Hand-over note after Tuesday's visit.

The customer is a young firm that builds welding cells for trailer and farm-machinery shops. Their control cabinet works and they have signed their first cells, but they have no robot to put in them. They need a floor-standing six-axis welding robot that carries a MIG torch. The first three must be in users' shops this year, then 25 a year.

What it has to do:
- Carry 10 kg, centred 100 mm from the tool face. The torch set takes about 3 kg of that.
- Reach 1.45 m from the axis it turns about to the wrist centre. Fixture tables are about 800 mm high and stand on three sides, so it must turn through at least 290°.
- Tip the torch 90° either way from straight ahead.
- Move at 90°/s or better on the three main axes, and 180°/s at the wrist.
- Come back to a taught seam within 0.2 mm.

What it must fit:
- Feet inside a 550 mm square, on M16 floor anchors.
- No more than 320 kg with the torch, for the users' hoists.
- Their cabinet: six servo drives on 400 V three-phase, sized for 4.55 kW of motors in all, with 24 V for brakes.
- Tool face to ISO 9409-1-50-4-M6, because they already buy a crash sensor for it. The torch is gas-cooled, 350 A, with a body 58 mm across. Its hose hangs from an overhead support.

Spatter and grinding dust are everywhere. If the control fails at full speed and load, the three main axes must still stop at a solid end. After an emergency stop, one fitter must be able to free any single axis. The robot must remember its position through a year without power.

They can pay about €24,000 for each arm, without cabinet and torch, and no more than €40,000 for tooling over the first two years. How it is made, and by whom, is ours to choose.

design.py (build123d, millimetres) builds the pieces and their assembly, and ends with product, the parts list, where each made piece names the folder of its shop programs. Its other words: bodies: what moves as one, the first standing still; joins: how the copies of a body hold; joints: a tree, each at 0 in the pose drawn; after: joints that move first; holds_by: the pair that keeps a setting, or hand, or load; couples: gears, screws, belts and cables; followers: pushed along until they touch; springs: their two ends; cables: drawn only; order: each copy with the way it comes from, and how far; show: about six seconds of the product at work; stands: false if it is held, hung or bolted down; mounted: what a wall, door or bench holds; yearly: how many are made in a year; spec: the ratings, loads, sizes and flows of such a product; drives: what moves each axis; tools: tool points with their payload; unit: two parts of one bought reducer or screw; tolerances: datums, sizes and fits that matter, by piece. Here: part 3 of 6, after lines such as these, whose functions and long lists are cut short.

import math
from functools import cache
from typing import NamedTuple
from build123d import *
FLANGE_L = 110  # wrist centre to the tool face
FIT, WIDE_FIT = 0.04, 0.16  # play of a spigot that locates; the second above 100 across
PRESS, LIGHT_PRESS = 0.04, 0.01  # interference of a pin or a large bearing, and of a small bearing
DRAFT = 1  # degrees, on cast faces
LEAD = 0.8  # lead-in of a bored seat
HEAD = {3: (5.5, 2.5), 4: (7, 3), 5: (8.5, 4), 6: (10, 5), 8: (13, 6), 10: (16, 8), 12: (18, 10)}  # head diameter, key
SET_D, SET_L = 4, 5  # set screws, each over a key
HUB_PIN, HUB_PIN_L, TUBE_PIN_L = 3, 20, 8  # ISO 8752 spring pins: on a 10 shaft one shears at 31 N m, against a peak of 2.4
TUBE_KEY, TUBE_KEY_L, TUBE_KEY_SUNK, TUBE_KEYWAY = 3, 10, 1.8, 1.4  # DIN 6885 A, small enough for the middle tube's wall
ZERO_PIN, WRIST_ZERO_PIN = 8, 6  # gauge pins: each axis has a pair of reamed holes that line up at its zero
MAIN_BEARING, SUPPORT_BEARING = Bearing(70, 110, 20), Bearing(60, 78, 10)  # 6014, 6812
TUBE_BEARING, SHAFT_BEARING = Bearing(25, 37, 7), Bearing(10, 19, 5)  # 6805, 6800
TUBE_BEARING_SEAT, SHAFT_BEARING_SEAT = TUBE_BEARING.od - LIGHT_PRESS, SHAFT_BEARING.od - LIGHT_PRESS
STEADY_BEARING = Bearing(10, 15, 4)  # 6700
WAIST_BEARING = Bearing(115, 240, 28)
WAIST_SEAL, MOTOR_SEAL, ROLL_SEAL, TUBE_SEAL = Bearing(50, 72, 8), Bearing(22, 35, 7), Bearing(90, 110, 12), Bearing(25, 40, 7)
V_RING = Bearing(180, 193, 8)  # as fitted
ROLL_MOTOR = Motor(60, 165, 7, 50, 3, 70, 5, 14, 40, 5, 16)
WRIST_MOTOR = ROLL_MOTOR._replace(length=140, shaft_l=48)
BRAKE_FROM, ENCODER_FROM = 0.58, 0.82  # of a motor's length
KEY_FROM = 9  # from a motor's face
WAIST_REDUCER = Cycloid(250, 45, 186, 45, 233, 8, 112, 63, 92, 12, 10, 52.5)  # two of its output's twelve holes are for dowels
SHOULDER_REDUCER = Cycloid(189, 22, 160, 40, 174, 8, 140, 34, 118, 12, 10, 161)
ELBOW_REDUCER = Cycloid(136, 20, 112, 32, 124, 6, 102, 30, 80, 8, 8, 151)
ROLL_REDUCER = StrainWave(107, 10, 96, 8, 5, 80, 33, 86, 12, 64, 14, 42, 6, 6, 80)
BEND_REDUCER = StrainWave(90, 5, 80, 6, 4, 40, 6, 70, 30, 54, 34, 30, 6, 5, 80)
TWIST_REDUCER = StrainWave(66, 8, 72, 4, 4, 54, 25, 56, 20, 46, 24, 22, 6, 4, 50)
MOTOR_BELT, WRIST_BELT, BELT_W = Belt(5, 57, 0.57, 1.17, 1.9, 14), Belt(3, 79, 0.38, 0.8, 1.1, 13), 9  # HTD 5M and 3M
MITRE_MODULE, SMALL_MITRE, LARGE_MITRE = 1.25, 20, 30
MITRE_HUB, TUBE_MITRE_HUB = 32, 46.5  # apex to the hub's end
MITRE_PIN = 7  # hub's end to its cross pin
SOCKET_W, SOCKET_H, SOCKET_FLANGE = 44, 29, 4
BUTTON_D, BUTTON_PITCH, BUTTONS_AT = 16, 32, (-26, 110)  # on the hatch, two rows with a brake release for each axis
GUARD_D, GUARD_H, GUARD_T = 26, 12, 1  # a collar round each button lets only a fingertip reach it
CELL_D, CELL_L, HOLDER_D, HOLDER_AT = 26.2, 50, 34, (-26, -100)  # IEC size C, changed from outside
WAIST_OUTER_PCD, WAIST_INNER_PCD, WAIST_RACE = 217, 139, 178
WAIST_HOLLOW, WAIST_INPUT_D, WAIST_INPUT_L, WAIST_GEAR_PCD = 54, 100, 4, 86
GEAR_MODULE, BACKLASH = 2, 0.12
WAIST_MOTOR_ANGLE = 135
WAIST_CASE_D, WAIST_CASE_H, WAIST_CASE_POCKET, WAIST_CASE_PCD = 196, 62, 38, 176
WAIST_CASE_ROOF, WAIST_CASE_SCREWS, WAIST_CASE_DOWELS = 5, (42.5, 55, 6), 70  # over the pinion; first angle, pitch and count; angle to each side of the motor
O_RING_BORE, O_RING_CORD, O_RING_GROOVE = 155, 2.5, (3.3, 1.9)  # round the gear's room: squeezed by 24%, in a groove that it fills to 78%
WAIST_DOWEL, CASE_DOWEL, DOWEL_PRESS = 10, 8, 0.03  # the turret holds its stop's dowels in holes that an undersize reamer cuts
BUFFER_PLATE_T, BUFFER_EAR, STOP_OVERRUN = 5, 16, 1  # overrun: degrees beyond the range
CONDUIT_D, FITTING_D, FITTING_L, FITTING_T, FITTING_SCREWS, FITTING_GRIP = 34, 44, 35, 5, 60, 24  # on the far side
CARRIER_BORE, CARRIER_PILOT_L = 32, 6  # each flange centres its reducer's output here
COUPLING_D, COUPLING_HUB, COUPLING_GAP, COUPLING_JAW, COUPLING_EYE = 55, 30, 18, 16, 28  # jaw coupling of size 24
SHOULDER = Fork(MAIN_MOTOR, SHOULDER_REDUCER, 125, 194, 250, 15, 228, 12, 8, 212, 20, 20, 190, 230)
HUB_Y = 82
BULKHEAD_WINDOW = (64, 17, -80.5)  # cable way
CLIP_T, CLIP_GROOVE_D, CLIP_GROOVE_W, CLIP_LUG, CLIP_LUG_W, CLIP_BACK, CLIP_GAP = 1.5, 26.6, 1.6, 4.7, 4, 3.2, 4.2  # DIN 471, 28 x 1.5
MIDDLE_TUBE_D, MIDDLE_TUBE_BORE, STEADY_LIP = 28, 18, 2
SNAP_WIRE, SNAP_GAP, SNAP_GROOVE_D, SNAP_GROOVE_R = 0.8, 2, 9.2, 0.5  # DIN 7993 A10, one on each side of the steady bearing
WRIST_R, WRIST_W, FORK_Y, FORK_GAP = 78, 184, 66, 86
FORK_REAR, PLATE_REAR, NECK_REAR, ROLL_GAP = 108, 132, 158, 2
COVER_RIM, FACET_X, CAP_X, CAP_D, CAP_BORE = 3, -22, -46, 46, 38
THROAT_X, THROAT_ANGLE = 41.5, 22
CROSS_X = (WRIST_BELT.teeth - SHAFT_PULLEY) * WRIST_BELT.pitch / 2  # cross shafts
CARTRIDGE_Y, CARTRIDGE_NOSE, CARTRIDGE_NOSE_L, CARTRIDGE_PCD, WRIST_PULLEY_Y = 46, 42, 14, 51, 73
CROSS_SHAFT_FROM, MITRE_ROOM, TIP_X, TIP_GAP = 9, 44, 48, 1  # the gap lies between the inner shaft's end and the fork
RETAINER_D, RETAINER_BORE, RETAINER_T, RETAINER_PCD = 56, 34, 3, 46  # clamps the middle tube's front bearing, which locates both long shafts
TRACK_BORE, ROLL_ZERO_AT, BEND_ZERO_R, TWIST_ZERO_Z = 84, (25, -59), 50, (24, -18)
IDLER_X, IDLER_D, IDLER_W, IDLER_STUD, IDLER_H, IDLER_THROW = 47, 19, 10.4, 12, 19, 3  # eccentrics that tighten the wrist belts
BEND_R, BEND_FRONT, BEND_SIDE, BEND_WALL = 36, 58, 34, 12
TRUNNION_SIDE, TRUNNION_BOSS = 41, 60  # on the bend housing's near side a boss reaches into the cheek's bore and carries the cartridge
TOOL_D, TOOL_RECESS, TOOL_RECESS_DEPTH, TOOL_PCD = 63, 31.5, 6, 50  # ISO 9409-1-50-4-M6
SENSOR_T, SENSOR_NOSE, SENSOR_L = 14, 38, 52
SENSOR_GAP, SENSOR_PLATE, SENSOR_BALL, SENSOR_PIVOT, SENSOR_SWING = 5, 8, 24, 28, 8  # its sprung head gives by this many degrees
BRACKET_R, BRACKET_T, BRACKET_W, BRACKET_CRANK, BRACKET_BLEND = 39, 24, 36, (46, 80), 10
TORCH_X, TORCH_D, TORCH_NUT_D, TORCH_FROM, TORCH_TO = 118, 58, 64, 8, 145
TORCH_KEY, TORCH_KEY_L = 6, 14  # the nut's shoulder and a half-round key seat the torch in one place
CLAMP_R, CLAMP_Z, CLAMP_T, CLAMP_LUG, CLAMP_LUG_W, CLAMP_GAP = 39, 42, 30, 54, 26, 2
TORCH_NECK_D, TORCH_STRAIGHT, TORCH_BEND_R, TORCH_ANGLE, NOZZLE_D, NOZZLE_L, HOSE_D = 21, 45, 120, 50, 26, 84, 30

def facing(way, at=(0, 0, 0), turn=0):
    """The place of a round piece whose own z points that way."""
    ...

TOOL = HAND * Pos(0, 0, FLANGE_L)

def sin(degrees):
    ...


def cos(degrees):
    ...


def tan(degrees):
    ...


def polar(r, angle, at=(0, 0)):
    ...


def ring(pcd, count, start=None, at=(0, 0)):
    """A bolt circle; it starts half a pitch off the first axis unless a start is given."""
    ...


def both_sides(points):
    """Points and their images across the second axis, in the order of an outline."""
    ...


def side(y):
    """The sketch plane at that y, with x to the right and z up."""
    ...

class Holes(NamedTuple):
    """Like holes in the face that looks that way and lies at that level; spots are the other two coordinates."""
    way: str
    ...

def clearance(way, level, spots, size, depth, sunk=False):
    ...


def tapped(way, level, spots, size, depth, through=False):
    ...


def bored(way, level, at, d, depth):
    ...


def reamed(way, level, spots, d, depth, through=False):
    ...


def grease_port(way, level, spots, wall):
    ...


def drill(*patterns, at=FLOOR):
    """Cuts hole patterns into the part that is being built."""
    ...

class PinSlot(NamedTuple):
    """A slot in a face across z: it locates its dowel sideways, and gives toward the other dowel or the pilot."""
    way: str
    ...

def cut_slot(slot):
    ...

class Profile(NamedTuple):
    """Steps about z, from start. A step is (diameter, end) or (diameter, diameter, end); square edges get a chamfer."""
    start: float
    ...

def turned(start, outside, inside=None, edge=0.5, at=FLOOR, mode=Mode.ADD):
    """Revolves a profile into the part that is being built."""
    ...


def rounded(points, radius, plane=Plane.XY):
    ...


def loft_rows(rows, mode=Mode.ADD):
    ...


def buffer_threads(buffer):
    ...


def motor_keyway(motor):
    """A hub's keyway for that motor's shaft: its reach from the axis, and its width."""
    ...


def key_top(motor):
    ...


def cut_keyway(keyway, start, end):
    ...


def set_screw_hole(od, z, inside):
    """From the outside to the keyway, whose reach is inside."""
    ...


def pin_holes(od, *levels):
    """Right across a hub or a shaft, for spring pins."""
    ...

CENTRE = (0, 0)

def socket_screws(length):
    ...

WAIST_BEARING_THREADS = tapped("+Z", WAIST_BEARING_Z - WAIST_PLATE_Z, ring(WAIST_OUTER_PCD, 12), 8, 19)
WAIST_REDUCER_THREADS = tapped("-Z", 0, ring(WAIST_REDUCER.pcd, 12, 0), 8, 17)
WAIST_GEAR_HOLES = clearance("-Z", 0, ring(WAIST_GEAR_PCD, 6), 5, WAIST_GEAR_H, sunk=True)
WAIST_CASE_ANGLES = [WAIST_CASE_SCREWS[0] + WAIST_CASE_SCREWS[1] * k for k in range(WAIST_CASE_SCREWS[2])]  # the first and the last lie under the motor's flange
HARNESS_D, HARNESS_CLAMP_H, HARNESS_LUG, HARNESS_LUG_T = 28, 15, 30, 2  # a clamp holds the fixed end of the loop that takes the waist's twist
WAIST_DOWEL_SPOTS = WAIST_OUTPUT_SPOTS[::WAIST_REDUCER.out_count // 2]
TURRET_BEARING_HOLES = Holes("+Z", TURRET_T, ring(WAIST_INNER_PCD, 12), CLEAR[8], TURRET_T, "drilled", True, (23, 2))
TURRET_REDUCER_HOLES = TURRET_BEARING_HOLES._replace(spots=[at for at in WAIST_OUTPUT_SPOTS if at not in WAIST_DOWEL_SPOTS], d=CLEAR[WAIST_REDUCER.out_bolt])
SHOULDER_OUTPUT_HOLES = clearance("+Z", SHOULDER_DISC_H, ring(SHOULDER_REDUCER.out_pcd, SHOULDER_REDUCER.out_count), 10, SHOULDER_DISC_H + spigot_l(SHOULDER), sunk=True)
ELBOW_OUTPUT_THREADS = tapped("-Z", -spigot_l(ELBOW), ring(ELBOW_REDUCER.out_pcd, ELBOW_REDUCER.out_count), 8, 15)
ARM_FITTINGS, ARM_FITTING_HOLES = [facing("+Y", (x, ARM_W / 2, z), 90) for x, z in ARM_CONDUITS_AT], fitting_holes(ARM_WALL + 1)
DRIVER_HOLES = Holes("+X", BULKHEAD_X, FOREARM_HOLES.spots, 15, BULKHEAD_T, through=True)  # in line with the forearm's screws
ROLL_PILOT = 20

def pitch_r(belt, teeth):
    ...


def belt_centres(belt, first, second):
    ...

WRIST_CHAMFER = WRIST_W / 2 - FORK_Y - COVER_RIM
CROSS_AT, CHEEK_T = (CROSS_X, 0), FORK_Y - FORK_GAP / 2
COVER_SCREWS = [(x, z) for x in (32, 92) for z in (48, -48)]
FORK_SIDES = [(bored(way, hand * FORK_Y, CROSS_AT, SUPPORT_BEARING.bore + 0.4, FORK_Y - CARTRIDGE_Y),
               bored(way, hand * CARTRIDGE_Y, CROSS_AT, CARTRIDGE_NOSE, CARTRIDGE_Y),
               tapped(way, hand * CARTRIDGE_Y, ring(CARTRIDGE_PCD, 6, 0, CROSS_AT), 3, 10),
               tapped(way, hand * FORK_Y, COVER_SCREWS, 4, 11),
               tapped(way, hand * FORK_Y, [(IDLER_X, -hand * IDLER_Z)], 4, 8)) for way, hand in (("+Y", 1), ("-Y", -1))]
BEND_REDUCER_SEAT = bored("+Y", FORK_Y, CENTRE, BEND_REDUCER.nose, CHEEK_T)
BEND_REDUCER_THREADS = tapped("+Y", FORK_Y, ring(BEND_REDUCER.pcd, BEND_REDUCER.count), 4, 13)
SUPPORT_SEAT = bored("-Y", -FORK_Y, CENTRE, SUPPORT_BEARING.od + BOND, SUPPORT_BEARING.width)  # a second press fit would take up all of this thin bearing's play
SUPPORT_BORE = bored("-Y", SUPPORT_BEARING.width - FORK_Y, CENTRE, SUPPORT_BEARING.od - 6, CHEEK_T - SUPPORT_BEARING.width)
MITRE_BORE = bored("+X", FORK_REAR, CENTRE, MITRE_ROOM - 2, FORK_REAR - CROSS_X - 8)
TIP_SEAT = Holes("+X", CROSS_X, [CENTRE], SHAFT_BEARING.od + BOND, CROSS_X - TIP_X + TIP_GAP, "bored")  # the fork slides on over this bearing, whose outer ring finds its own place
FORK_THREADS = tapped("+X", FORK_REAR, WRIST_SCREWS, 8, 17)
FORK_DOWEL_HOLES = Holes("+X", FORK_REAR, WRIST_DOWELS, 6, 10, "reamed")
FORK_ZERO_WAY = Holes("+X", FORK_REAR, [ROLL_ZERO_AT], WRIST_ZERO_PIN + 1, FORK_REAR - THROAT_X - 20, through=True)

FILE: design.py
FORK_ZERO_HOLE = reamed("-Y", -FORK_Y, [(-BEND_ZERO_R, 0)], WRIST_ZERO_PIN, CHEEK_T, True)  # under the near cover
FORK_PORTS = grease_port("-Z", -WRIST_R, [(86, 6), (97, -8)], WRIST_R - MITRE_BORE.d / 2)  # in and out, for the two mitre pairs


def wrist_outline(y, inset=0, rear=FORK_REAR):
    with BuildSketch(side(y)) as outline:
        Circle(WRIST_R - inset)
        Rectangle(rear, 2 * (WRIST_R - inset), align=(Align.MIN, Align.CENTER))
    return outline.sketch


def fork_gap(hand):
    """The room between the cheeks above or below the parting; its back leans away so that the hand swings through 110 degrees."""
    rows = []
    for z in (0, WRIST_R + 10):
        y, x = FORK_GAP / 2 + z * tan(DRAFT), THROAT_X + z * tan(THROAT_ANGLE)
        rows.append(rounded([(-2 * WRIST_R, -y), (x, -y), (x, y), (-2 * WRIST_R, y)], 2, Plane.XY.offset(hand * z)))
    return rows


def fork_body():
    with BuildPart() as body:
        extrude(wrist_outline(0), FORK_Y, both=True)
        for hand in (1, -1):
            loft_rows(fork_gap(hand), Mode.SUBTRACT)
    return body.part


def make_wrist_fork():
    with BuildPart() as fork:
        add(fork_body())
        drill(*FORK_SIDES[0], *FORK_SIDES[1], BEND_REDUCER_SEAT, BEND_REDUCER_THREADS, SUPPORT_SEAT, SUPPORT_BORE, MITRE_BORE, TIP_SEAT, FORK_THREADS, FORK_DOWEL_HOLES)
        drill(FORK_ZERO_WAY, FORK_ZERO_HOLE, FORK_PORTS)
    return fork.part


WRIST_COVER_H = WRIST_W / 2 - FORK_Y
FACET_ANGLE = math.degrees(math.atan2(WRIST_CHAMFER, WRIST_R + FACET_X))
CAP_SEAT = Pos(CAP_X, 0, WRIST_COVER_H + (CAP_X - FACET_X) * tan(FACET_ANGLE)) * Rot(0, -FACET_ANGLE, 0)
CAP_SUNK, CAP_RECESS, CAP_BORE_L, WRIST_COVER_WALL = 2, CAP_D + 2, 8, 4
WRIST_COVER_HOLES = clearance("+Z", WRIST_COVER_H, COVER_SCREWS, 4, WRIST_COVER_H, sunk=True)


def wrist_cover_row(z, inset=0):
    return side(0).location.inverse() * Pos(0, -z, 0) * wrist_outline(0, inset, FORK_REAR - z * tan(DRAFT))


def under_facet(wall=0):
    split(bisect_by=Plane(CAP_SEAT).offset(-wall), keep=Keep.BOTTOM)


def wrist_cover_room():
    with BuildPart() as room:
        with BuildSketch():
            Circle(BEND_REDUCER.od / 2 + 5)
            with Locations((CROSS_X / 2 + 13, 0)):
                RectangleRounded(CROSS_X + 26, 78, 10)
        extrude(amount=WRIST_COVER_H - WRIST_COVER_WALL, taper=3)
        under_facet(WRIST_COVER_WALL + CAP_SUNK)
    return room.part


def wrist_cover_body():
    with BuildPart() as body:
        loft_rows([wrist_cover_row(0), wrist_cover_row(COVER_RIM, COVER_RIM * tan(DRAFT)), wrist_cover_row(WRIST_COVER_H, WRIST_CHAMFER)])
        under_facet()
    return body.part


def make_wrist_cover():
    with BuildPart() as cover:
        add(wrist_cover_body())
        add(wrist_cover_room(), mode=Mode.SUBTRACT)
        turned(-CAP_BORE_L, [(CAP_BORE, -CAP_SUNK), (CAP_RECESS, 1)], edge=0, at=CAP_SEAT, mode=Mode.SUBTRACT)
        drill(WRIST_COVER_HOLES)
    return cover.part


CAP_PROFILE = Profile(-4, [(CAP_BORE + 0.05, 0), (CAP_D, CAP_SUNK + 1.5)])


def make_wrist_cap():
    with BuildPart() as cap:
        turned(*CAP_PROFILE)
    return cap.part


CARTRIDGE_L = FORK_Y - CARTRIDGE_Y
CARTRIDGE_HOLES = clearance("+Z", CARTRIDGE_L, ring(CARTRIDGE_PCD, 6, 0), 3, CARTRIDGE_L, sunk=True)
CARTRIDGE_PROFILE = Profile(-CARTRIDGE_NOSE_L, [(CARTRIDGE_NOSE - FIT, 0), (SUPPORT_BEARING.bore + PRESS, CARTRIDGE_L)],
                            [(SHAFT_BEARING_SEAT, SHAFT_BEARING.width - CARTRIDGE_NOSE_L), (SHAFT_BEARING.od - 2.5, CARTRIDGE_L - SHAFT_BEARING.width), (SHAFT_BEARING_SEAT, CARTRIDGE_L)], 0.4)


def make_cartridge():
    with BuildPart() as cartridge:
        turned(*CARTRIDGE_PROFILE)
        drill(CARTRIDGE_HOLES)
    return cartridge.part


CROSS_SHAFT_END = WRIST_PULLEY_Y + WRIST_BELT.pulley_w
GEAR_PIN_Z, PULLEY_PIN_Z = MITRE_HUB - MITRE_PIN, WRIST_PULLEY_Y + WRIST_BELT.pulley_w / 2
CROSS_SHAFT_PINS = pin_holes(SHAFT_BEARING.bore, GEAR_PIN_Z, PULLEY_PIN_Z)  # the pinned hubs also locate the shaft, against its two bearings
CROSS_SHAFT_PROFILE = Profile(CROSS_SHAFT_FROM, [(SHAFT_BEARING.bore, CROSS_SHAFT_END)], edge=0.4)


def make_cross_shaft():
    with BuildPart() as shaft:
        turned(*CROSS_SHAFT_PROFILE)
        drill(CROSS_SHAFT_PINS)
    return shaft.part


BEND_OUTPUT_SEAT = bored("+Y", BEND_SIDE, CENTRE, BEND_REDUCER.out_d, BEND_SIDE - FORK_Y + BEND_REDUCER.out_h)
BEND_MITRE_BORE = bored("-Y", -CARTRIDGE_Y, CENTRE, CARTRIDGE_NOSE, CARTRIDGE_Y + BEND_SIDE - BEND_WALL)
BEND_OUTPUT_HOLES = clearance("-Y", BEND_SIDE - BEND_WALL, ring(BEND_REDUCER.out_pcd, BEND_REDUCER.out_count), 5, BEND_WALL)
TRUNNION_THREADS = tapped("-Y", -CARTRIDGE_Y, ring(CARTRIDGE_PCD, 6, 0), 3, 10)
TWIST_REDUCER_SEAT = bored("+Z", BEND_FRONT, CENTRE, TWIST_REDUCER.body, TWIST_REDUCER.back + 0.5)
TWIST_MITRE_BORE = bored("+Z", BEND_FRONT - TWIST_REDUCER_SEAT.depth, CENTRE, 32, BEND_FRONT - TWIST_REDUCER_SEAT.depth - 8)
TWIST_REDUCER_THREADS = tapped("+Z", BEND_FRONT, ring(TWIST_REDUCER.pcd, TWIST_REDUCER.count), 4, 10)
BEND_ZERO_HOLE = reamed("-Y", -TRUNNION_SIDE, [(0, BEND_ZERO_R)], WRIST_ZERO_PIN, 8)
TWIST_ZERO_HOLE = reamed("-X", -BEND_R, [(0, TWIST_ZERO_Z[0])], WRIST_ZERO_PIN, 8)  # a two-pin gauge spans from here to the tool flange
BEND_PORTS = [grease_port(way, hand * BEND_R, [(0, 6)], BEND_R - CARTRIDGE_NOSE / 2) for way, hand in (("+X", 1), ("-X", -1))]


def bend_outline():
    with BuildSketch(side(BEND_SIDE)) as outline:
        Circle(BEND_R)
        Rectangle(2 * BEND_R, BEND_FRONT, align=(Align.CENTER, Align.MIN))
    return outline.sketch


def make_bend_housing():
    with BuildPart() as housing:
        extrude(bend_outline(), BEND_SIDE + TRUNNION_SIDE)
        with BuildSketch(side(-TRUNNION_SIDE)):
            Circle(TRUNNION_BOSS / 2)
        extrude(amount=CARTRIDGE_Y - TRUNNION_SIDE)
        drill(BEND_OUTPUT_SEAT, BEND_MITRE_BORE, BEND_OUTPUT_HOLES, TRUNNION_THREADS, TWIST_REDUCER_SEAT, TWIST_MITRE_BORE, TWIST_REDUCER_THREADS)
        drill(BEND_ZERO_HOLE, TWIST_ZERO_HOLE, *BEND_PORTS)
    return housing.part


TOOL_FLANGE_L = FLANGE_L - BEND_FRONT - TWIST_REDUCER.out_h
TOOL_THREADS = tapped("+Z", 0, ring(TOOL_PCD, 4), 6, 12)
TOOL_DOWEL_HOLE = Holes("+Z", 0, [polar(TOOL_PCD / 2, 0)], 6, 8, "reamed")
TOOL_ZERO_HOLE = reamed("-X", -TOOL_D / 2, [(0, TWIST_ZERO_Z[1])], WRIST_ZERO_PIN, 8)
TOOL_FLANGE_HOLES = clearance("+Z", -TOOL_RECESS_DEPTH, ring(TWIST_REDUCER.out_pcd, TWIST_REDUCER.out_count), 4, TOOL_FLANGE_L - TOOL_RECESS_DEPTH, sunk=True)
TOOL_FLANGE_PROFILE = Profile(-TOOL_FLANGE_L - 3, [(TOOL_D, 0)], [(TWIST_REDUCER.out_d, -TOOL_FLANGE_L), (10, -TOOL_RECESS_DEPTH), (TOOL_RECESS, 0)])


def make_tool_flange():
    with BuildPart() as flange:
        turned(*TOOL_FLANGE_PROFILE)
        drill(TOOL_THREADS, TOOL_DOWEL_HOLE, TOOL_ZERO_HOLE, TOOL_FLANGE_HOLES)
    return flange.part


# ================================================================ torch bracket
TORCH_AT, CLAMP_TOP = (TORCH_X, 0), CLAMP_Z + CLAMP_T
CLAMP_SCREW = [(TORCH_X + CLAMP_LUG - 7, CLAMP_Z + CLAMP_T / 2)]
BRACKET_Z = SENSOR_T + SENSOR_GAP  # the bracket lies on the sensor's sprung head alone
BRACKET_TOP = BRACKET_Z + BRACKET_T
SENSOR_BORE = bored("+Z", BRACKET_TOP, CENTRE, SENSOR_NOSE + 1, BRACKET_T)
SENSOR_SEAT = bored("-Z", BRACKET_Z, CENTRE, TOOL_D + FIT, SENSOR_PLATE)
TORCH_SEAT = bored("+Z", CLAMP_TOP, TORCH_AT, TORCH_D, CLAMP_T)
TORCH_KEYWAY = reamed("+Z", CLAMP_TOP, [(TORCH_X - TORCH_D / 2, 0)], TORCH_KEY, TORCH_KEY_L + 2)
BRACKET_HOLES = clearance("+Z", BRACKET_TOP, ring(TOOL_PCD + 2, 4, 0), 5, BRACKET_T, sunk=True)
CLAMP_HOLES = clearance("-Y", -CLAMP_LUG_W / 2, CLAMP_SCREW, 5, CLAMP_LUG_W / 2)
CLAMP_THREADS = tapped("-Y", CLAMP_GAP / 2, CLAMP_SCREW, 5, (CLAMP_LUG_W - CLAMP_GAP) / 2, True)

def bracket_profile():
    """The crank, seen from the side."""
    (near, far), top = BRACKET_CRANK, BRACKET_TOP
    with BuildSketch(side(0)) as profile:
        Polygon((-2 * BRACKET_R, BRACKET_Z), (near + 6, BRACKET_Z), (far + 6, CLAMP_Z), (2 * TORCH_X, CLAMP_Z), (2 * TORCH_X, CLAMP_TOP), (far - 4, CLAMP_TOP), (near - 4, top), (-2 * BRACKET_R, top), align=None)
        fillet([v for v in profile.vertices() if 0 < v.X < TORCH_X], BRACKET_BLEND)
    return profile.sketch


def bracket_plan():
    with BuildSketch() as plan:
        with Locations(CENTRE, TORCH_AT):
            Circle(BRACKET_R)
        Rectangle(TORCH_X, BRACKET_W, align=(Align.MIN, Align.CENTER))
        with Locations(TORCH_AT):
            RectangleRounded(CLAMP_LUG, CLAMP_LUG_W, 3, align=(Align.MIN, Align.CENTER))
        fillet([v for v in plan.vertices() if 0 < v.X < TORCH_X + CLAMP_R and abs(v.Y) > 1], 7)
    return plan.sketch


def make_torch_bracket():
    with BuildPart() as bracket:
        extrude(bracket_plan(), CLAMP_TOP)
        extrude(bracket_profile(), 2 * BRACKET_R, both=True, mode=Mode.INTERSECT)
        drill(SENSOR_BORE, SENSOR_SEAT, TORCH_KEYWAY, TORCH_SEAT, BRACKET_HOLES, CLAMP_HOLES, CLAMP_THREADS)
        with BuildSketch():  # slit
            with Locations(TORCH_AT):
                Rectangle(CLAMP_LUG, CLAMP_GAP, align=(Align.MIN, Align.CENTER))
        extrude(amount=CLAMP_TOP, mode=Mode.SUBTRACT)
    return bracket.part


# ================================================================ bought pieces
@cache
def make_screw(d, length):
    head, key = HEAD[d]
    with BuildPart() as screw:
        turned(-length, [(d - 1, d, 0.5 - length), (d, 0), (head, 0.9 * d), (head, head - 0.2 * d, d)], edge=0)
        with BuildSketch(Plane.XY.offset(d)):
            RegularPolygon(key / 2, 6, major_radius=False)
        extrude(amount=-0.55 * d, mode=Mode.SUBTRACT)
    return screw.part


@cache
def make_button_screw(d, length):
    with BuildPart() as screw:
        turned(-length, [(d - 1, d, 0.5 - length), (d, 0), (1.9 * d, 0.08 * d), (1.9 * d, 1.6 * d, 0.3 * d), (1.6 * d, 0.88 * d, 0.55 * d)], edge=0)
        with BuildSketch(Plane.XY.offset(0.55 * d)):
            RegularPolygon(HEAD[d - 1][1] / 2, 6, major_radius=False)
        extrude(amount=-0.32 * d, mode=Mode.SUBTRACT)
    return screw.part


@cache
def make_set_screw(d=SET_D, length=SET_L):
    with BuildPart() as screw:
        turned(-length, [(d - 1, d, 0.5 - length), (d, 0)], edge=0)
        with BuildSketch():
            RegularPolygon(d / 4, 6, major_radius=False)
        extrude(amount=-d / 2, mode=Mode.SUBTRACT)
    return screw.part


def make_panel_nut(bore, flats, top, height):
    with BuildPart() as nut:
        with BuildSketch(Plane.XY.offset(top)):
            RegularPolygon(flats / 2, 6, major_radius=False)
            Circle(bore / 2, mode=Mode.SUBTRACT)
        extrude(amount=-height)
    return nut.part


def make_circlip():
    inner, across = CLIP_GROOVE_D / 2, (CLIP_GAP + CLIP_LUG_W) / 2
    with BuildPart() as clip:
        with BuildSketch() as flat:
            with Locations((0, 0.2 * CLIP_BACK)):
                Circle(inner + 0.8 * CLIP_BACK)
            with Locations(*both_sides([(across, -0.6 * inner)])):
                Rectangle(CLIP_LUG_W, inner + CLIP_LUG, align=(Align.CENTER, Align.MAX))
            Circle(inner + CLIP_LUG, mode=Mode.INTERSECT)
            Circle(inner, mode=Mode.SUBTRACT)
            Rectangle(CLIP_GAP, inner + 2 * CLIP_LUG, align=(Align.CENTER, Align.MAX), mode=Mode.SUBTRACT)
            fillet(flat.vertices(), 0.15 * CLIP_BACK)
            with Locations(*both_sides([(across, -math.sqrt((inner + CLIP_LUG - 2) ** 2 - across ** 2))])):  # for the pliers
                Circle(1, mode=Mode.SUBTRACT)
        extrude(amount=CLIP_T)
    return clip.part


@cache
def make_pin(d, length):
    with BuildPart() as pin:
        turned(0, [(d, length)], edge=d / 12)
    return pin.part


@cache
def make_spring_pin(length):
    wall, slot = HUB_PIN / 5, 0.4
    with BuildPart() as pin:
        turned(-length, [(HUB_PIN - wall, HUB_PIN, wall - length), (HUB_PIN, -wall), (HUB_PIN, HUB_PIN - wall, 0)], [(HUB_PIN - 2 * wall, 0)], 0)
        with BuildSketch():
            Rectangle(HUB_PIN, slot, align=(Align.MIN, Align.CENTER))
        extrude(amount=-length, mode=Mode.SUBTRACT)
    return pin.part


def make_tube_key():
    with BuildPart() as key:
        with BuildSketch():
            SlotOverall(TUBE_KEY_L, TUBE_KEY)
        extrude(amount=TUBE_KEY)
        chamfer(key.faces().filter_by(Plane.XY).edges(), 0.2)
    return key.part


def make_snap_ring():
    gap = math.degrees(2 * math.asin(SNAP_GAP / SHAFT_BEARING.bore))
    with BuildPart() as snap:
        Torus(SHAFT_BEARING.bore / 2, SNAP_WIRE / 2, major_angle=360 - gap, rotation=(0, 0, gap / 2))
    return snap.part


def make_o_ring():
    with BuildPart() as seal:
        Torus((O_RING_BORE + O_RING_CORD) / 2, O_RING_CORD / 2)
    return seal.part


@cache
def make_nipple():
    with BuildPart() as nipple:
        turned(-5.5, [(6, 3), (6, 4.9, 4.4), (4.9, 5.8), (4.9, 6.5, 6.8), (6.5, 7.9), (6.5, 3.2, 10.5)], edge=0)
        with BuildSketch():
            RegularPolygon(3.5, 6, major_radius=False)
        extrude(amount=3)
    return nipple.part


@cache
def make_bearing_ring(b, outer):
    race = b.bore + 0.32 * (b.od - b.bore)
    with BuildPart() as part:
        turned(0, [(b.od if outer else race, b.width)], [(race + 0.2 if outer else b.bore, b.width)], min(0.05 * b.width, 0.8))
    return part.part


@cache
def make_seal(s):
    h = s.od - s.bore
    with BuildPart() as seal:
        turned(0, [(s.od - 0.6, s.od, 0.1 * s.width), (s.od, s.width)], [(s.bore + 0.2 * h, s.bore, 0.7 * s.width), (s.bore, s.bore + 0.15 * h, s.width)], 0)
        turned(0.3 * s.width, [(s.od - 0.28 * h, s.width)], [(s.bore + 0.4 * h, s.width)], 0, mode=Mode.SUBTRACT)
    return seal.part


def make_v_ring():
    v, seat = V_RING, V_RING.bore - RUBBER_GRIP
    with BuildPart() as seal:
        turned(0, [(v.od, v.bore + 4, 3), (v.od - 2, v.width)], [(v.od - 3, seat, 3), (seat, v.width)], 0)
    return seal.part


def make_steady_bush():
    """Grips the middle tube's bore, and lets the steady bearing find the shaft's line; a lip on each side keeps it on the bearing."""
    b, grip, nose = STEADY_BEARING, MIDDLE_TUBE_BORE + 0.4, MIDDLE_TUBE_BORE - 1
    end = b.width + STEADY_LIP
    with BuildPart() as bush:
        turned(-STEADY_LIP, [(nose, grip, 1 - STEADY_LIP), (grip, end - 1), (grip, nose, end)], [(b.od - 1.6, 0), (b.od - 0.2, b.width), (b.od - 1.6, end)], 0)
    return bush.part


def make_buffer(b, underside=0):
    with BuildPart() as block:
        with BuildSketch(Plane.XY.offset(underside)):
            Rectangle(b.width, b.depth)
        extrude(amount=b.height - underside)
    return block.part


def buffer_holes(b):
    return clearance("+Z", BUFFER_PLATE_T, buffer_threads(b).spots, 6, BUFFER_PLATE_T)


def make_buffer_plate(b):
    with BuildPart() as plate:
        with BuildSketch():
            RectangleRounded(b.width + 2 * BUFFER_EAR, b.depth, 3)
        extrude(amount=BUFFER_PLATE_T)
        drill(buffer_holes(b))
    return plate.part


WAIST_OUTER_HOLES = clearance("+Z", WAIST_BEARING.width, WAIST_BEARING_THREADS.spots, 8, WAIST_BEARING.width, sunk=True)
WAIST_INNER_THREADS = tapped("+Z", WAIST_BEARING.width, TURRET_BEARING_HOLES.spots, 8, WAIST_BEARING.width, True)


def make_waist_ring(outer):
    b, race = WAIST_BEARING, WAIST_RACE + 0.4 * outer
    vee = [(race, 8), (race, race + 12, b.width / 2), (race + 12, race, b.width - 8), (race, b.width)]
    with BuildPart() as part:
        turned(0, [(b.od, b.width)] if outer else vee, vee if outer else [(b.bore, b.width)], LEAD)
        drill(WAIST_OUTER_HOLES if outer else WAIST_INNER_THREADS)
    return part.part


def add_key(motor, start, end):
    with BuildSketch(Plane.YZ) as key:
        with Locations((0, (start + end) / 2)):
            SlotOverall(end - start, motor.key, rotation=90)
    extrude(key.sketch, key_top(motor))


def motor_holes(m):
    return clearance("-Z", -m.flange, ring(m.pcd, 4), m.bolt, m.flange)


def motor_case(m, start, end, less=0):
    """A length of the ribbed case, with its corners cut back for the screws."""
    corner = m.pcd / 2 * cos(45) - HEAD[m.bolt][0] / 2 - 1.5
    with BuildSketch(Plane.XY.offset(start)) as section:
        Rectangle(m.side - less, m.side - less)
        with GridLocations(2 * corner + m.side, 2 * corner + m.side, 2, 2):
            RectangleRounded(m.side, m.side, 4, mode=Mode.SUBTRACT)
        if not less:
            with PolarLocations(m.side / 2, 4):
                with GridLocations(0, m.side / 6, 1, 3):
                    Rectangle(m.side / 14, m.side / 16, mode=Mode.SUBTRACT)
    extrude(section.sketch, end - start)


def plug_mouth(m, brake):
    """Where the cable leaves a motor's power plug, or its encoder plug."""
    z = -m.length * ((BRAKE_FROM + ENCODER_FROM) / 2 if brake else (ENCODER_FROM + 1) / 2)
    if m.angled:
        return Location(Plane(((0.55 if brake else -0.55) * m.plug, m.side / 2 + m.plug, z + 1.6 * m.plug), z_dir=(0, 0, 1)))
    return facing("+Y", (0, m.side / 2 + 1.1 * m.plug, z))


def add_plug(m, brake):
    mouth = plug_mouth(m, brake)
    if m.angled:
        x, y, z = mouth.position
        with BuildSketch(Plane.XY.offset(z - 2.1 * m.plug)) as foot:
            with Locations((x, y - m.plug / 2 - 1)):
                RectangleRounded(m.plug, 2 * m.plug + 4, 3)
        extrude(foot.sketch, m.plug)
    turned(-1.1 * m.plug - 2, [(0.9 * m.plug, -0.5 * m.plug), (0.95 * m.plug, -0.2 * m.plug), (0.7 * m.plug, 0)], edge=0, at=mouth)


@cache
def make_motor_stator(m):
    back = -BRAKE_FROM * m.length
    with BuildPart() as stator:
        with BuildSketch():
            RectangleRounded(m.side, m.side, m.side / 12)
        extrude(amount=-m.flange)
        motor_case(m, back, -m.flange)
        turned(0, [(m.pilot, m.pilot_l)], edge=0)
        turned(back, [(m.shaft + 0.1, back + 12), (0.5 * m.side + 1, -m.flange - 9), (m.shaft + 0.1, m.pilot_l)], edge=0, mode=Mode.SUBTRACT)
        if m.sealed:
            turned(m.pilot_l - MOTOR_SEAL.width, [(MOTOR_SEAL.od, m.pilot_l)], edge=0, mode=Mode.SUBTRACT)
        drill(motor_holes(m))
    return stator.part


@cache
def make_motor_brake(m):
    front, back = -BRAKE_FROM * m.length, -ENCODER_FROM * m.length
    with BuildPart() as brake:
        motor_case(m, back, front, 1)
        add_plug(m, True)
        turned(back, [(m.shaft + 1, front - 8), (0.62 * m.side + 1, front)], edge=0, mode=Mode.SUBTRACT)
    return brake.part


@cache
def make_motor_encoder(m):
    front = -ENCODER_FROM * m.length
    with BuildPart() as encoder:
        motor_case(m, -m.length, front, 2)
        add_plug(m, False)
        turned(4 - m.length, [(0.55 * m.side, front)], edge=0, mode=Mode.SUBTRACT)
    return encoder.part


@cache
def make_motor_rotor(m):
    """Shaft with its code disc, brake disc, magnets and key."""
    brake, code = -BRAKE_FROM * m.length, -ENCODER_FROM * m.length
    with BuildPart() as rotor:
        turned(code - 12, [(0.45 * m.side, code - 10), (m.shaft, brake - 7.5), (0.62 * m.side, brake - 0.5), (m.shaft, brake + 12.5), (0.5 * m.side, -m.flange - 9.5), (m.shaft, m.shaft_l)])
        add_key(m, KEY_FROM, m.shaft_l - 1)
    return rotor.part


def coupling_thread(m):
    return set_screw_hole(COUPLING_D, COUPLING_HUB / 2, motor_keyway(m)[0])


def coupling_jaws(turn):
    """Four sectors, each a sixteenth of the round."""
    with BuildSketch() as jaws:
        with PolarLocations(0, 4, turn):
            Polygon((0, 0), polar(COUPLING_D, -360 / 32), polar(COUPLING_D, 360 / 32), align=None)
        Circle(COUPLING_D / 2, mode=Mode.INTERSECT)
        Circle(COUPLING_EYE / 2 + 2, mode=Mode.SUBTRACT)
    return jaws.sketch


def make_coupling_hub(m):
    with BuildPart() as hub:
        turned(0, [(COUPLING_D, COUPLING_HUB)], [(m.shaft, COUPLING_HUB)], 0)
        extrude(Pos(0, 0, COUPLING_HUB) * coupling_jaws(360 / 16), COUPLING_JAW, dir=(0, 0, 1))
        cut_keyway(motor_keyway(m), 0, COUPLING_HUB)
        drill(coupling_thread(m))
    return hub.part


def make_coupling_spider():
    with BuildPart() as spider:
        turned(0, [(COUPLING_D - 1, COUPLING_GAP)], [(COUPLING_EYE - 4, COUPLING_GAP)], 0)
        for hand in (1, -1):
            extrude(coupling_jaws(hand * 360 / 16), COUPLING_GAP, dir=(0, 0, 1), mode=Mode.SUBTRACT)
    return spider.part


def case_holes(r):
    return clearance("+Z", r.flange, ring(r.pcd, 12), r.bolt, r.flange)


SHOULDER_OUTPUT_THREADS = tapped("+Z", SHOULDER_REDUCER.out_h, SHOULDER_OUTPUT_HOLES.spots, 10, 18)
ELBOW_CARRIER_HOLES = clearance("-Z", -ELBOW_REDUCER.depth, ELBOW_OUTPUT_THREADS.spots, 8, ELBOW_REDUCER.depth + ELBOW_REDUCER.out_h)


def back_wall(fork):
    """The shoulder's reducer is closed behind; the elbow's is open for its through bolts."""
    return 4 if fork is SHOULDER else 0


def make_cycloid_case(fork):
    r, wall = fork.reducer, back_wall(fork)
    back = [(fork.motor.shaft + 0.2, -r.depth - 0.2)] if wall else []
    with BuildPart() as case:
        turned(-r.depth - wall, [(r.body, 0), (r.od, r.flange)], [*back, (r.out_d + 0.2, -15), (r.out_d - 5.8, 5), (r.out_d + 0.2, r.flange)])
        drill(case_holes(r))
    return case.part


def make_cycloid_carrier(fork, holes):
    r = fork.reducer
    with BuildPart() as carrier:
        turned(-r.depth, [(r.out_d, -15.1), (r.out_d - 6, 5.1), (r.out_d, r.out_h)], [(fork.motor.shaft + 0.2, 10), (CARRIER_BORE, r.out_h)])
        drill(holes)
    return carrier.part


def make_cycloid_input(fork):
    m = fork.motor
    end, collar = m.shaft_l + COUPLING_GAP - HUB_Y - fork.cheek - fork.adapter_h, -fork.reducer.depth - back_wall(fork) - 0.1
    with BuildPart() as shaft:
        turned(end, [(m.shaft, collar - 5), (m.shaft + 6, collar), (m.shaft, 10.1), (m.shaft + 6, 22)])
        add_key(m, end + 2, end + COUPLING_HUB - 2)
    return shaft.part


WAIST_REDUCER_HOLES = clearance("-Z", -WAIST_REDUCER.depth, WAIST_REDUCER_THREADS.spots, 8, WAIST_REDUCER.flange, sunk=True)
WAIST_CASE_THREADS = tapped("-Z", -WAIST_REDUCER.depth, [polar(WAIST_CASE_PCD / 2, WAIST_MOTOR_ANGLE + angle) for angle in WAIST_CASE_ANGLES], 8, 14)
WAIST_REDUCER_DOWELS = reamed("-Z", -WAIST_REDUCER.depth, [polar(WAIST_CASE_PCD / 2, WAIST_MOTOR_ANGLE + hand * WAIST_CASE_DOWELS) for hand in (1, -1)], CASE_DOWEL, 12)
WAIST_OUTPUT_THREADS = tapped("+Z", WAIST_REDUCER.out_h, TURRET_REDUCER_HOLES.spots, WAIST_REDUCER.out_bolt, 24)
WAIST_INPUT_THREADS = tapped("-Z", -WAIST_REDUCER.depth - WAIST_INPUT_L, WAIST_GEAR_HOLES.spots, 5, 12, True)
WAIST_CARRIER_D, WAIST_SLEEVE_D = 150, 72


def make_waist_reducer_case():
    r = WAIST_REDUCER
    with BuildPart() as case:
        turned(-r.depth, [(r.od, 0), (r.body, 8)], [(WAIST_INPUT_D + 0.2, 8 - r.depth), (WAIST_CARRIER_D + 0.2, 8)])
        drill(WAIST_REDUCER_HOLES, WAIST_CASE_THREADS, WAIST_REDUCER_DOWELS)
    return case.part


def make_waist_reducer_output():
    r = WAIST_REDUCER
    with BuildPart() as output:
        turned(8.2 - r.depth, [(WAIST_CARRIER_D, 8), (r.out_d, r.out_h)], [(WAIST_SLEEVE_D + 0.2, 0), (WAIST_HOLLOW, r.out_h)])
        drill(WAIST_OUTPUT_THREADS, reamed("+Z", r.out_h, WAIST_DOWEL_SPOTS, WAIST_DOWEL, 16))
    return output.part


def make_waist_reducer_input():
    with BuildPart() as shaft:
        turned(WAIST_INPUT_THREADS.level, [(WAIST_INPUT_D, 8 - WAIST_REDUCER.depth), (WAIST_SLEEVE_D, -0.2)], [(WAIST_HOLLOW, -0.2)])
        drill(WAIST_INPUT_THREADS)
    return shaft.part


WAVE_OUTPUT_L, WAVE_GENERATOR_L = 16, 12


def wave_holes(r):
    spots = ring(r.pcd, r.count)
    return clearance("+Z", r.flange, spots, r.bolt, r.flange) if r is TWIST_REDUCER else clearance("-Z", -r.flange, spots, r.bolt, r.flange)


def wave_threads(r):
    return tapped("+Z", r.out_h, ring(r.out_pcd, r.out_count), r.out_bolt, min(2 * r.out_bolt + 2, 12), True)


def wave_input_d(r):
    return 2 * ROLL_MOTOR.shaft if r is ROLL_REDUCER else SHAFT_BEARING.bore


def make_wave_case(r):
    inner = r.out_h - WAVE_OUTPUT_L
    with BuildPart() as case:
        if r is TWIST_REDUCER:
            with BuildSketch():
                RectangleRounded(r.od, r.od, 6)
            extrude(amount=r.flange)
            turned(-r.back, [(r.body, r.flange), (r.nose, r.nose_l)])
        else:
            turned(-r.back, [(r.body, -r.flange), (r.od, 0), (r.nose, r.nose_l)])
        turned(-r.back, [(wave_input_d(r) + 0.1, inner - WAVE_GENERATOR_L - 0.4), (r.out_d - 4, inner - 0.1), (r.out_d + 0.1, r.nose_l)], edge=0, mode=Mode.SUBTRACT)
        drill(wave_holes(r))
    return case.part


def make_wave_output(r):
    with BuildPart() as output:
        turned(r.out_h - WAVE_OUTPUT_L, [(r.out_d, r.out_h), *[(ROLL_PILOT, r.out_h + 6)] * (r is ROLL_REDUCER)])
        drill(wave_threads(r))
    return output.part


def make_wave_input(r, end, pin=None):
    top = r.out_h - WAVE_OUTPUT_L - 0.2
    with BuildPart() as shaft:
        turned(end, [(wave_input_d(r), top - WAVE_GENERATOR_L), (r.out_d - 5, top)], None if pin else [(ROLL_MOTOR.shaft, top)])
        if pin:
            drill(pin_holes(wave_input_d(r), pin))
        else:
            cut_keyway(motor_keyway(ROLL_MOTOR), end, top)
    return shaft.part


def pulley_od(belt, teeth):
    return 2 * (pitch_r(belt, teeth) - belt.land)


PULLEY_KEYWAYS = {WRIST_MOTOR.shaft: motor_keyway(WRIST_MOTOR), TUBE_BEARING.bore: (TUBE_BEARING.bore / 2 + TUBE_KEYWAY, TUBE_KEY)}  # by bore; the other pulleys are pinned


def pulley_hole(belt, teeth, bore):
    od, middle = pulley_od(belt, teeth), belt.pulley_w / 2
    return set_screw_hole(od, middle, PULLEY_KEYWAYS[bore][0]) if bore in PULLEY_KEYWAYS else pin_holes(od, middle)


@cache
def make_pulley(belt, teeth, bore, flange):
    od, w = pulley_od(belt, teeth), belt.pulley_w
    with BuildPart() as pulley:
        turned(0, [(od + 5, flange), (od, w - flange), (od + 5, w)] if flange else [(od, w)], [(bore, w)], 0)
        with BuildSketch(Plane.XY.offset(flange)):
            with PolarLocations(od / 2, teeth):
                SlotOverall(2.3 * belt.tooth, 0.62 * belt.pitch)
        extrude(amount=w - 2 * flange, mode=Mode.SUBTRACT)
        if bore in PULLEY_KEYWAYS:
            cut_keyway(PULLEY_KEYWAYS[bore], 0, w)
        drill(pulley_hole(belt, teeth, bore))
    return pulley.part


@cache
def make_belt(belt, first, second):
    """Round two pulleys on the x axis; the teeth are drawn on the free runs only"""
    centres, radii = belt_centres(belt, first, second), (pitch_r(belt, first), pitch_r(belt, second))
    slope = 90 - math.degrees(math.asin((radii[0] - radii[1]) / centres))

    def loop(out):
        a, b = polar(radii[0] + out, slope), polar(radii[1] + out, slope, (centres, 0))
        return Wire([Edge.make_line(a, b), Edge.make_three_point_arc(b, (centres + radii[1] + out, 0), (b[0], -b[1])),
                     Edge.make_line((b[0], -b[1]), (a[0], -a[1])), Edge.make_three_point_arc((a[0], -a[1]), (-radii[0] - out, 0), a)])

    start = polar(radii[0] - belt.land, slope)
    run = [polar(belt.pitch * k, slope - 90, start) for k in range(3, int(centres / belt.pitch) - 2)]
    with BuildPart() as band:
        with BuildSketch(Plane.XY.offset(-BELT_W / 2)):
            with Locations(*run, *[(x, -y) for x, y in run]):
                Circle(0.3 * belt.pitch)
            add(Face(loop(0)), mode=Mode.INTERSECT)
            add(Face(loop(belt.back), [loop(-belt.land)]))
        extrude(amount=BELT_W)
    return band.part


@cache
def make_mitre(teeth, bore, hub, end):
    """A straight mitre gear with its apex at the origin and a tooth on +x."""
    m, cone = MITRE_MODULE, MITRE_MODULE * teeth / 2 / sin(45)
    toe, virtual = 0.735, teeth / cos(45)

    def on_cone(scale, height):
        return scale * (cone + height) * sin(45), scale * (cone - height) * cos(45)

    def gap(scale):
        r, points = m * virtual / 2, []
        for height in (-1.25 * m, -0.4 * m, 0.4 * m, 1.2 * m):
            angle = math.acos(min(r * cos(20) / (r + height), 1))
            half = (math.pi * m / 4 + BACKLASH) / r - tan(20) + math.radians(20) + math.tan(angle) - angle
            points.append((scale * (r + height) * math.sin(half), scale * ((r + height) * math.cos(half) - r)))
        at = Plane((scale * cone * sin(45), 0, scale * cone * cos(45)), x_dir=(0, 1, 0), z_dir=(-1, 0, -1))
        return at * Wire.make_polygon(both_sides(points))

    front, heel = on_cone(toe, -1.8 * m), on_cone(1, -2 * m)
    inside = [(bore / 2, end), (bore / 2, front[1])] if end == MITRE_HUB else [(bore / 2, end), (bore / 2, MITRE_HUB), (MITRE_ROOM / 4, MITRE_HUB), (MITRE_ROOM / 4, front[1])]
    land = end - (1 if end == MITRE_HUB else RETAINER_T + 0.5)  # a narrow land bears on the bearing's inner ring
    with BuildPart() as gear:
        with BuildSketch(Plane.XZ):
            Polygon(front, on_cone(toe, m), on_cone(1, m), heel, (hub / 2, heel[1] + 1), (hub / 2, land), (bore / 2 + 1.4, land), (bore / 2 + 1.4, end), *inside, align=None)
        revolve(axis=Axis.Z)
        cutter = Solid.make_loft([gap(toe - 0.05), gap(1.05)], ruled=True)
        add([cutter.rotate(Axis.Z, 360 * (k + 0.5) / teeth) for k in range(teeth)], mode=Mode.SUBTRACT)
        drill(pin_holes(hub, end - MITRE_PIN))
    return gear.part


SMALL_GEAR = (SMALL_MITRE, SHAFT_BEARING.bore, 20, MITRE_HUB)
LARGE_GEAR = (LARGE_MITRE, SHAFT_BEARING.bore, 22, MITRE_HUB)
TUBE_GEAR = (LARGE_MITRE, TUBE_BEARING.bore, 35, TUBE_MITRE_HUB)


def socket_holes(length):
    return clearance("+Z", SOCKET_FLANGE, socket_screws(length), 4, SOCKET_FLANGE)


def make_socket(length):
    with BuildPart() as socket:
        with BuildSketch():
            RectangleRounded(SOCKET_W, length + 20, 4)
        extrude(amount=SOCKET_FLANGE)
        with BuildSketch():
            RectangleRounded(SOCKET_W, length, 5)
        extrude(amount=SOCKET_H)
        with BuildSketch():  # contact insert
            RectangleRounded(SOCKET_W - 10, length - 8, 3)
        extrude(amount=-18)
        with BuildSketch(Plane.XY.offset(12)):  # locking lever
            RectangleRounded(SOCKET_W + 10, 0.6 * length, 3)
        extrude(amount=12)
        drill(socket_holes(length))
    return socket.part


def make_hood(length, height, gland):
    with BuildPart() as hood:
        with BuildSketch(Plane.XY.offset(SOCKET_H)):
            RectangleRounded(SOCKET_W, length, 5)
        extrude(amount=height, taper=2)
        fillet(hood.edges().group_by(Axis.Z)[-1], 2.5)
        turned(-6, [(34, 8), (28, 12), (32, 24), (32, 22, 30)], at=gland)
    return hood.part


HARNESS_HOLE = clearance("-Z", -HARNESS_LUG_T, [(-HARNESS_LUG, 0)], 6, HARNESS_LUG_T)


def make_harness_clamp():
    with BuildPart() as clamp:
        with BuildSketch():
            SlotCenterPoint((-0.7 * HARNESS_LUG, 0), HARNESS_HOLE.spots[0], HARNESS_CLAMP_H)
        extrude(amount=-HARNESS_LUG_T)
        turned(-HARNESS_CLAMP_H, [(HARNESS_D + 8, 0)])
        turned(-HARNESS_CLAMP_H, [(HARNESS_D, 0)], edge=0, mode=Mode.SUBTRACT)
        drill(HARNESS_HOLE)
    return clamp.part


FITTING_HOLES = clearance("+Z", FITTING_T, ARM_FITTING_HOLES[1].spots, 5, FITTING_T)


def make_conduit_fitting():
    """Holds the conduit, and its insert grips the leads."""
    with BuildPart() as fitting:
        with BuildSketch():
            SlotCenterToCenter(FITTING_SCREWS, 14)
            Circle(FITTING_D / 2 + 1)
        extrude(amount=FITTING_T)
        turned(FITTING_T, [(FITTING_D, FITTING_L)], edge=1)
        turned(0, [(FITTING_GRIP, 2 * FITTING_T), (CONDUIT_D + 0.5, FITTING_L)], edge=0, mode=Mode.SUBTRACT)
        drill(FITTING_HOLES)
    return fitting.part


BUTTON_HEAD, BUTTON_HEAD_H, BUTTON_FACE, BUTTON_RAISE, BUTTON_TRAVEL, BUTTON_THREAD_L, BUTTON_DEPTH = 18, 2, 12, 0.3, 2.5, 15, 26
BUTTON_NUT, BUTTON_NUT_Z = 18, -2
HOLDER_DEPTH, TAB_SPAN, TAB_L, CAP_THREAD, CAP_REACH = 58, 8, 7, 28, 5


def make_button_body():
    with BuildPart() as body:
        with Locations((0, 0, BUTTON_HEAD_H / 2)):
            Cylinder(BUTTON_HEAD / 2, BUTTON_HEAD_H)
        chamfer(body.edges().sort_by(Axis.Z)[-1], 0.8)
        turned(-BUTTON_DEPTH, [(BUTTON_D - 2, -BUTTON_THREAD_L), (BUTTON_D, 0)], edge=0)
        with Locations((0, 0, -BUTTON_DEPTH - TAB_L / 2)):
            with GridLocations(TAB_SPAN / 2, 0, 3, 1):
                Box(0.5, 2.8, TAB_L)
        with Locations(facing("+X", (0, 0, 2 - BUTTON_DEPTH - TAB_L))):
            Cylinder(0.6, BUTTON_D, mode=Mode.SUBTRACT)
        turned(BUTTON_HEAD_H - 2.6 - BUTTON_TRAVEL, [(BUTTON_FACE + 0.2, BUTTON_HEAD_H)], edge=0, mode=Mode.SUBTRACT)
    return body.part


def make_button():
    with BuildPart() as button:
        turned(BUTTON_HEAD_H - 2.5, [(BUTTON_FACE, BUTTON_HEAD_H + BUTTON_RAISE)], edge=0)
        fillet(button.edges().sort_by(Axis.Z)[-1], 0.25)
    return button.part


def make_button_guard():
    with BuildPart() as guard:
        turned(0, [(GUARD_D, GUARD_H)], [(BUTTON_D + 0.2, GUARD_T), (GUARD_D - 3, GUARD_H)], 0.3)
    return guard.part


SWITCH_BEZEL = 30  # bezel diameter
SWITCH_RIM = 9  # bezel height above the panel
SWITCH_FACE = 19  # diameter of the turning part in the bezel
SWITCH_TALL = 42  # highest point above the panel
SWITCH_DRAWN = 45
SWITCH_PANEL = 2  # panel thickness that the nut is drawn for
SWITCH_BLOCKS = 1  # contact blocks, side by side
SWITCH_DEPTH = 45  # depth behind the panel's front, without wires
SWITCH_TURN, SWITCH_BLOCK_L, SWITCH_ENTRY = 90, 40, 8  # the key's throw; the contact block's length, and its wire entries from the back


def make_switch_head():
    with BuildPart() as head:
        with Locations((0, 0, SWITCH_RIM / 2)):
            Cylinder(SWITCH_BEZEL / 2, SWITCH_RIM)
        chamfer(head.edges().group_by(Axis.Z)[-1], 1.5)
        with Locations((0, 0, -8)):
            Cylinder(11, 16)  # M22 barrel through the panel
        with Locations((0, 11.5, -0.4 * SWITCH_PANEL)):
            Box(3, 2.4, 0.8 * SWITCH_PANEL)  # lug that sits in the hole's notch
        with Locations((0, 0, SWITCH_RIM / 2 + 1)):
            Cylinder(SWITCH_FACE / 2 + 0.15, SWITCH_RIM - 2, mode=Mode.SUBTRACT)  # pocket for the turning part
        with Locations((0, 0, -9)):
            Cylinder(8, 14, mode=Mode.SUBTRACT)
    return head.part


def make_switch_nut():
    with BuildPart() as nut:
        with Locations((0, 0, -SWITCH_PANEL - 2.5)):
            Cylinder(14.3, 5)
            Cylinder(11, 5, mode=Mode.SUBTRACT)
            with PolarLocations(14.6, 12):
                Cylinder(1.2, 5, mode=Mode.SUBTRACT)  # grips for the ring spanner
    return nut.part


def make_switch_lock():
    with BuildPart() as lock:
        with Locations((0, 0, SWITCH_RIM / 2 + 1.75)):
            Cylinder(SWITCH_FACE / 2, SWITCH_RIM - 0.5)
        chamfer(lock.edges().group_by(Axis.Z)[-1], 0.6)
        with Locations((0, 0, (SWITCH_RIM + SWITCH_TALL) / 2 - 6)):
            Box(2, 8, SWITCH_TALL - SWITCH_RIM - 12)  # the key's blade
        with BuildSketch(Plane.YZ):
            with Locations((0, SWITCH_TALL - 10)):
                RectangleRounded(24, 20, 7)
            with Locations((0, SWITCH_TALL - 5)):
                Circle(2.5, mode=Mode.SUBTRACT)  # for a key ring
        extrude(amount=1, both=True)
    return lock.part.rotate(Axis.Z, SWITCH_DRAWN)


def make_switch_contacts():
    deep = SWITCH_DEPTH - 20
    with BuildPart() as block:
        with Locations((0, 0, -16)):
            Box(30, 34, 8)  # carrier, clamped on the barrel
        with Locations((0, 0, -14)):
            Cylinder(11.05, 4, mode=Mode.SUBTRACT)
        with Locations((0, 0, -20 - deep / 2)):
            with GridLocations(20, 1, SWITCH_BLOCKS, 1):
                Box(9.8, 40, deep)
        with Locations((0, 0, -SWITCH_DEPTH)):
            with GridLocations(20, 30, SWITCH_BLOCKS, 2):
                Cylinder(3.3, 8, mode=Mode.SUBTRACT)
        with Locations((0, 0, -SWITCH_DEPTH + 3)):
            with GridLocations(20, 30, SWITCH_BLOCKS, 2):
                Cylinder(2.9, 2)  # terminal screws
                with Locations((0, 0, -1)):
                    Box(5, 0.8, 1.2, mode=Mode.SUBTRACT)
        with Locations((0, 0, -SWITCH_DEPTH + 8)):
            with GridLocations(20, 40, SWITCH_BLOCKS, 2):
                Box(5, 8, 4, mode=Mode.SUBTRACT)  # wire entries
    return block.part


def make_cell_holder():
    with BuildPart() as holder:
        turned(-HOLDER_DEPTH, [(HOLDER_D - 3, -12), (HOLDER_D, 0), (HOLDER_D + 8, 3)], [(0, -CAP_REACH - CELL_L), (CELL_D + 0.6, -CAP_REACH - 1), (CAP_THREAD, 3)])
        with BuildSketch(Plane.XY.offset(-HOLDER_DEPTH)):
            with GridLocations(TAB_SPAN, 0, 2, 1):
                Rectangle(0.5, 2.8)
        extrude(amount=-TAB_L)
    return holder.part


def make_holder_cap():
    with BuildPart() as cap:
        turned(-CAP_REACH, [(CAP_THREAD, 3), (HOLDER_D + 2, 11)])
    return cap.part


def make_cell():
    with BuildPart() as cell:
        turned(0, [(CELL_D, CELL_L - 1.5), (7, CELL_L)])
    return cell.part


TERMINAL_HOLE = 6.4  # hole in the ring
TERMINAL_B = 12  # ring's outer diameter
TERMINAL_T = 0.8  # ring thickness
TERMINAL_F = 11  # from the stud's axis to the sleeve
TERMINAL_H = 10.5  # sleeve length
TERMINAL_BARREL = 4.0  # barrel's outer diameter; its bore is BARREL - 2 T
TERMINAL_BARRELL = 4.8  # barrel length
TERMINAL_SLEEVE = 4.9  # sleeve diameter before crimping


def make_terminal_terminal():
    with BuildPart() as terminal:
        with BuildSketch():
            Circle(TERMINAL_B / 2)
            with Locations((TERMINAL_F / 2 - 0.1, 0)):
                Rectangle(TERMINAL_F - 0.2, 0.85 * TERMINAL_BARREL)  # the neck, which runs into the barrel
            Circle(TERMINAL_HOLE / 2, mode=Mode.SUBTRACT)
        extrude(amount=TERMINAL_T)
        with BuildSketch(Plane.YZ.offset(TERMINAL_F - 0.8)):
            with Locations((0, TERMINAL_BARREL / 2)):
                Circle(TERMINAL_BARREL / 2)
                Circle(TERMINAL_BARREL / 2 - TERMINAL_T, mode=Mode.SUBTRACT)
        extrude(amount=TERMINAL_BARRELL)
    return terminal.part


def make_terminal_sleeve():
    with BuildPart() as sleeve:
        with BuildSketch(Plane.YZ.offset(TERMINAL_F)):
            with Locations((0, TERMINAL_BARREL / 2)):
                Circle(TERMINAL_SLEEVE / 2)
                Circle(TERMINAL_BARREL / 2 + 0.03, mode=Mode.SUBTRACT)
        extrude(amount=TERMINAL_H)
        fillet(sleeve.edges().filter_by(GeomType.CIRCLE).group_by(Axis.X)[-1].sort_by(SortBy.RADIUS)[-1], 0.2)
    return sleeve.part


RUBBER_GRIP, ENTRY_GRIP = 0.7, 2.2  # oversize of a thin rubber piece in its hole, and of the solid entry seal
ENTRY_CABLES, ENTRY_T = {22: 7, 11: 7, 0: 5, -11: 8, -22: 7}, 12  # place across the bulkhead's window, and diameter


@cache
def make_grommet(hole, bore, length):
    with BuildPart() as grommet:
        turned(-length, [(hole - 1, hole + RUBBER_GRIP, 1.5 - length), (hole + RUBBER_GRIP, 0), (hole + 6, 2)], [(bore, -2), (bore, bore + 6, 2)], 0)
    return grommet.part


def make_entry_seal():
    with BuildPart() as seal:
        with BuildSketch():
            SlotOverall(*[size + ENTRY_GRIP for size in BULKHEAD_WINDOW[:2]])
            for y, d in ENTRY_CABLES.items():
                with Locations((y, 0)):
                    Circle(d / 2, mode=Mode.SUBTRACT)
        extrude(amount=-ENTRY_T)
    return seal.part


def make_sealing_cap():
    d = DRIVER_HOLES.d
    with BuildPart() as cap:
        turned(-5, [(d - 0.6, d + RUBBER_GRIP, -4), (d + RUBBER_GRIP, -1)], [(d - 3, -2.5), (0, -1)], 0)
    return cap.part

def make_idler_stud():
    with BuildPart() as stud:
        turned(0, [(IDLER_STUD + 1, IDLER_H - IDLER_W - 0.5), (IDLER_STUD, IDLER_H)], edge=0.2, at=Pos(0, IDLER_THROW))
        with BuildSketch():  # flats for a spanner
            with GridLocations(2 * IDLER_STUD - 1, 0, 2, 1):
                Rectangle(IDLER_STUD, 2 * IDLER_STUD)
        extrude(amount=6, mode=Mode.SUBTRACT)
        drill(clearance("+Z", IDLER_H, [CENTRE], 4, IDLER_H))
    return stud.part


SENSOR_HOLES = clearance("+Z", SENSOR_T, TOOL_THREADS.spots, 6, SENSOR_T, sunk=True)
SENSOR_SLOT = PinSlot("-Z", 0, TOOL_DOWEL_HOLE.spots[0], CENTRE, TOOL_DOWEL_HOLE.d, 5)
SENSOR_THREADS = tapped("+Z", BRACKET_Z + SENSOR_PLATE, BRACKET_HOLES.spots, 5, SENSOR_PLATE, True)


def make_shock_sensor():
    """The half that is fixed to the tool flange; spring, seat and contact are inside the head"""
    with BuildPart() as sensor:
        turned(-4, [(TOOL_RECESS, 0), (TOOL_D, SENSOR_T), (SENSOR_BALL / 2, SENSOR_PIVOT)])
        with Locations((0, 0, SENSOR_PIVOT)):
            Sphere(SENSOR_BALL / 2)
        drill(SENSOR_HOLES)
        cut_slot(SENSOR_SLOT)
    return sensor.part


def make_sensor_head():
    with BuildPart() as head:
        turned(BRACKET_Z, [(TOOL_D, SENSOR_THREADS.level), (SENSOR_NOSE, SENSOR_L)])
        with Locations((0, 0, SENSOR_PIVOT)):
            Sphere(SENSOR_BALL / 2 + 0.05, mode=Mode.SUBTRACT)
        drill(SENSOR_THREADS, SENSOR_THREADS._replace(spots=SENSOR_HOLES.spots, d=SENSOR_HOLES.sink[0], kind="drilled"))  # the fixed half's screws pass these
    return head.part


TORCH = TOOL * Pos(TORCH_X, 0, 0)
NOZZLE = Pos(-TORCH_BEND_R, 0, TORCH_TO + TORCH_STRAIGHT) * Rot(0, -TORCH_ANGLE, 0) * Pos(TORCH_BEND_R, 0, 22)


def make_torch_body():
    with BuildPart() as body:
        turned(TORCH_FROM - 14, [(HOSE_D + 6, TORCH_FROM), (TORCH_D, CLAMP_TOP), (TORCH_NUT_D, TORCH_TO)], edge=1)
        turned(CLAMP_TOP - TORCH_KEY_L, [(TORCH_KEY - FIT, CLAMP_TOP + 2)], at=Pos(-TORCH_D / 2, 0))
        with BuildSketch(Plane.XY.offset(CLAMP_TOP + 14)):  # flutes of the neck's nut
            with PolarLocations(TORCH_NUT_D / 2 + 1, 8):
                Circle(3)
        extrude(amount=TORCH_TO, mode=Mode.SUBTRACT)
    return body.part
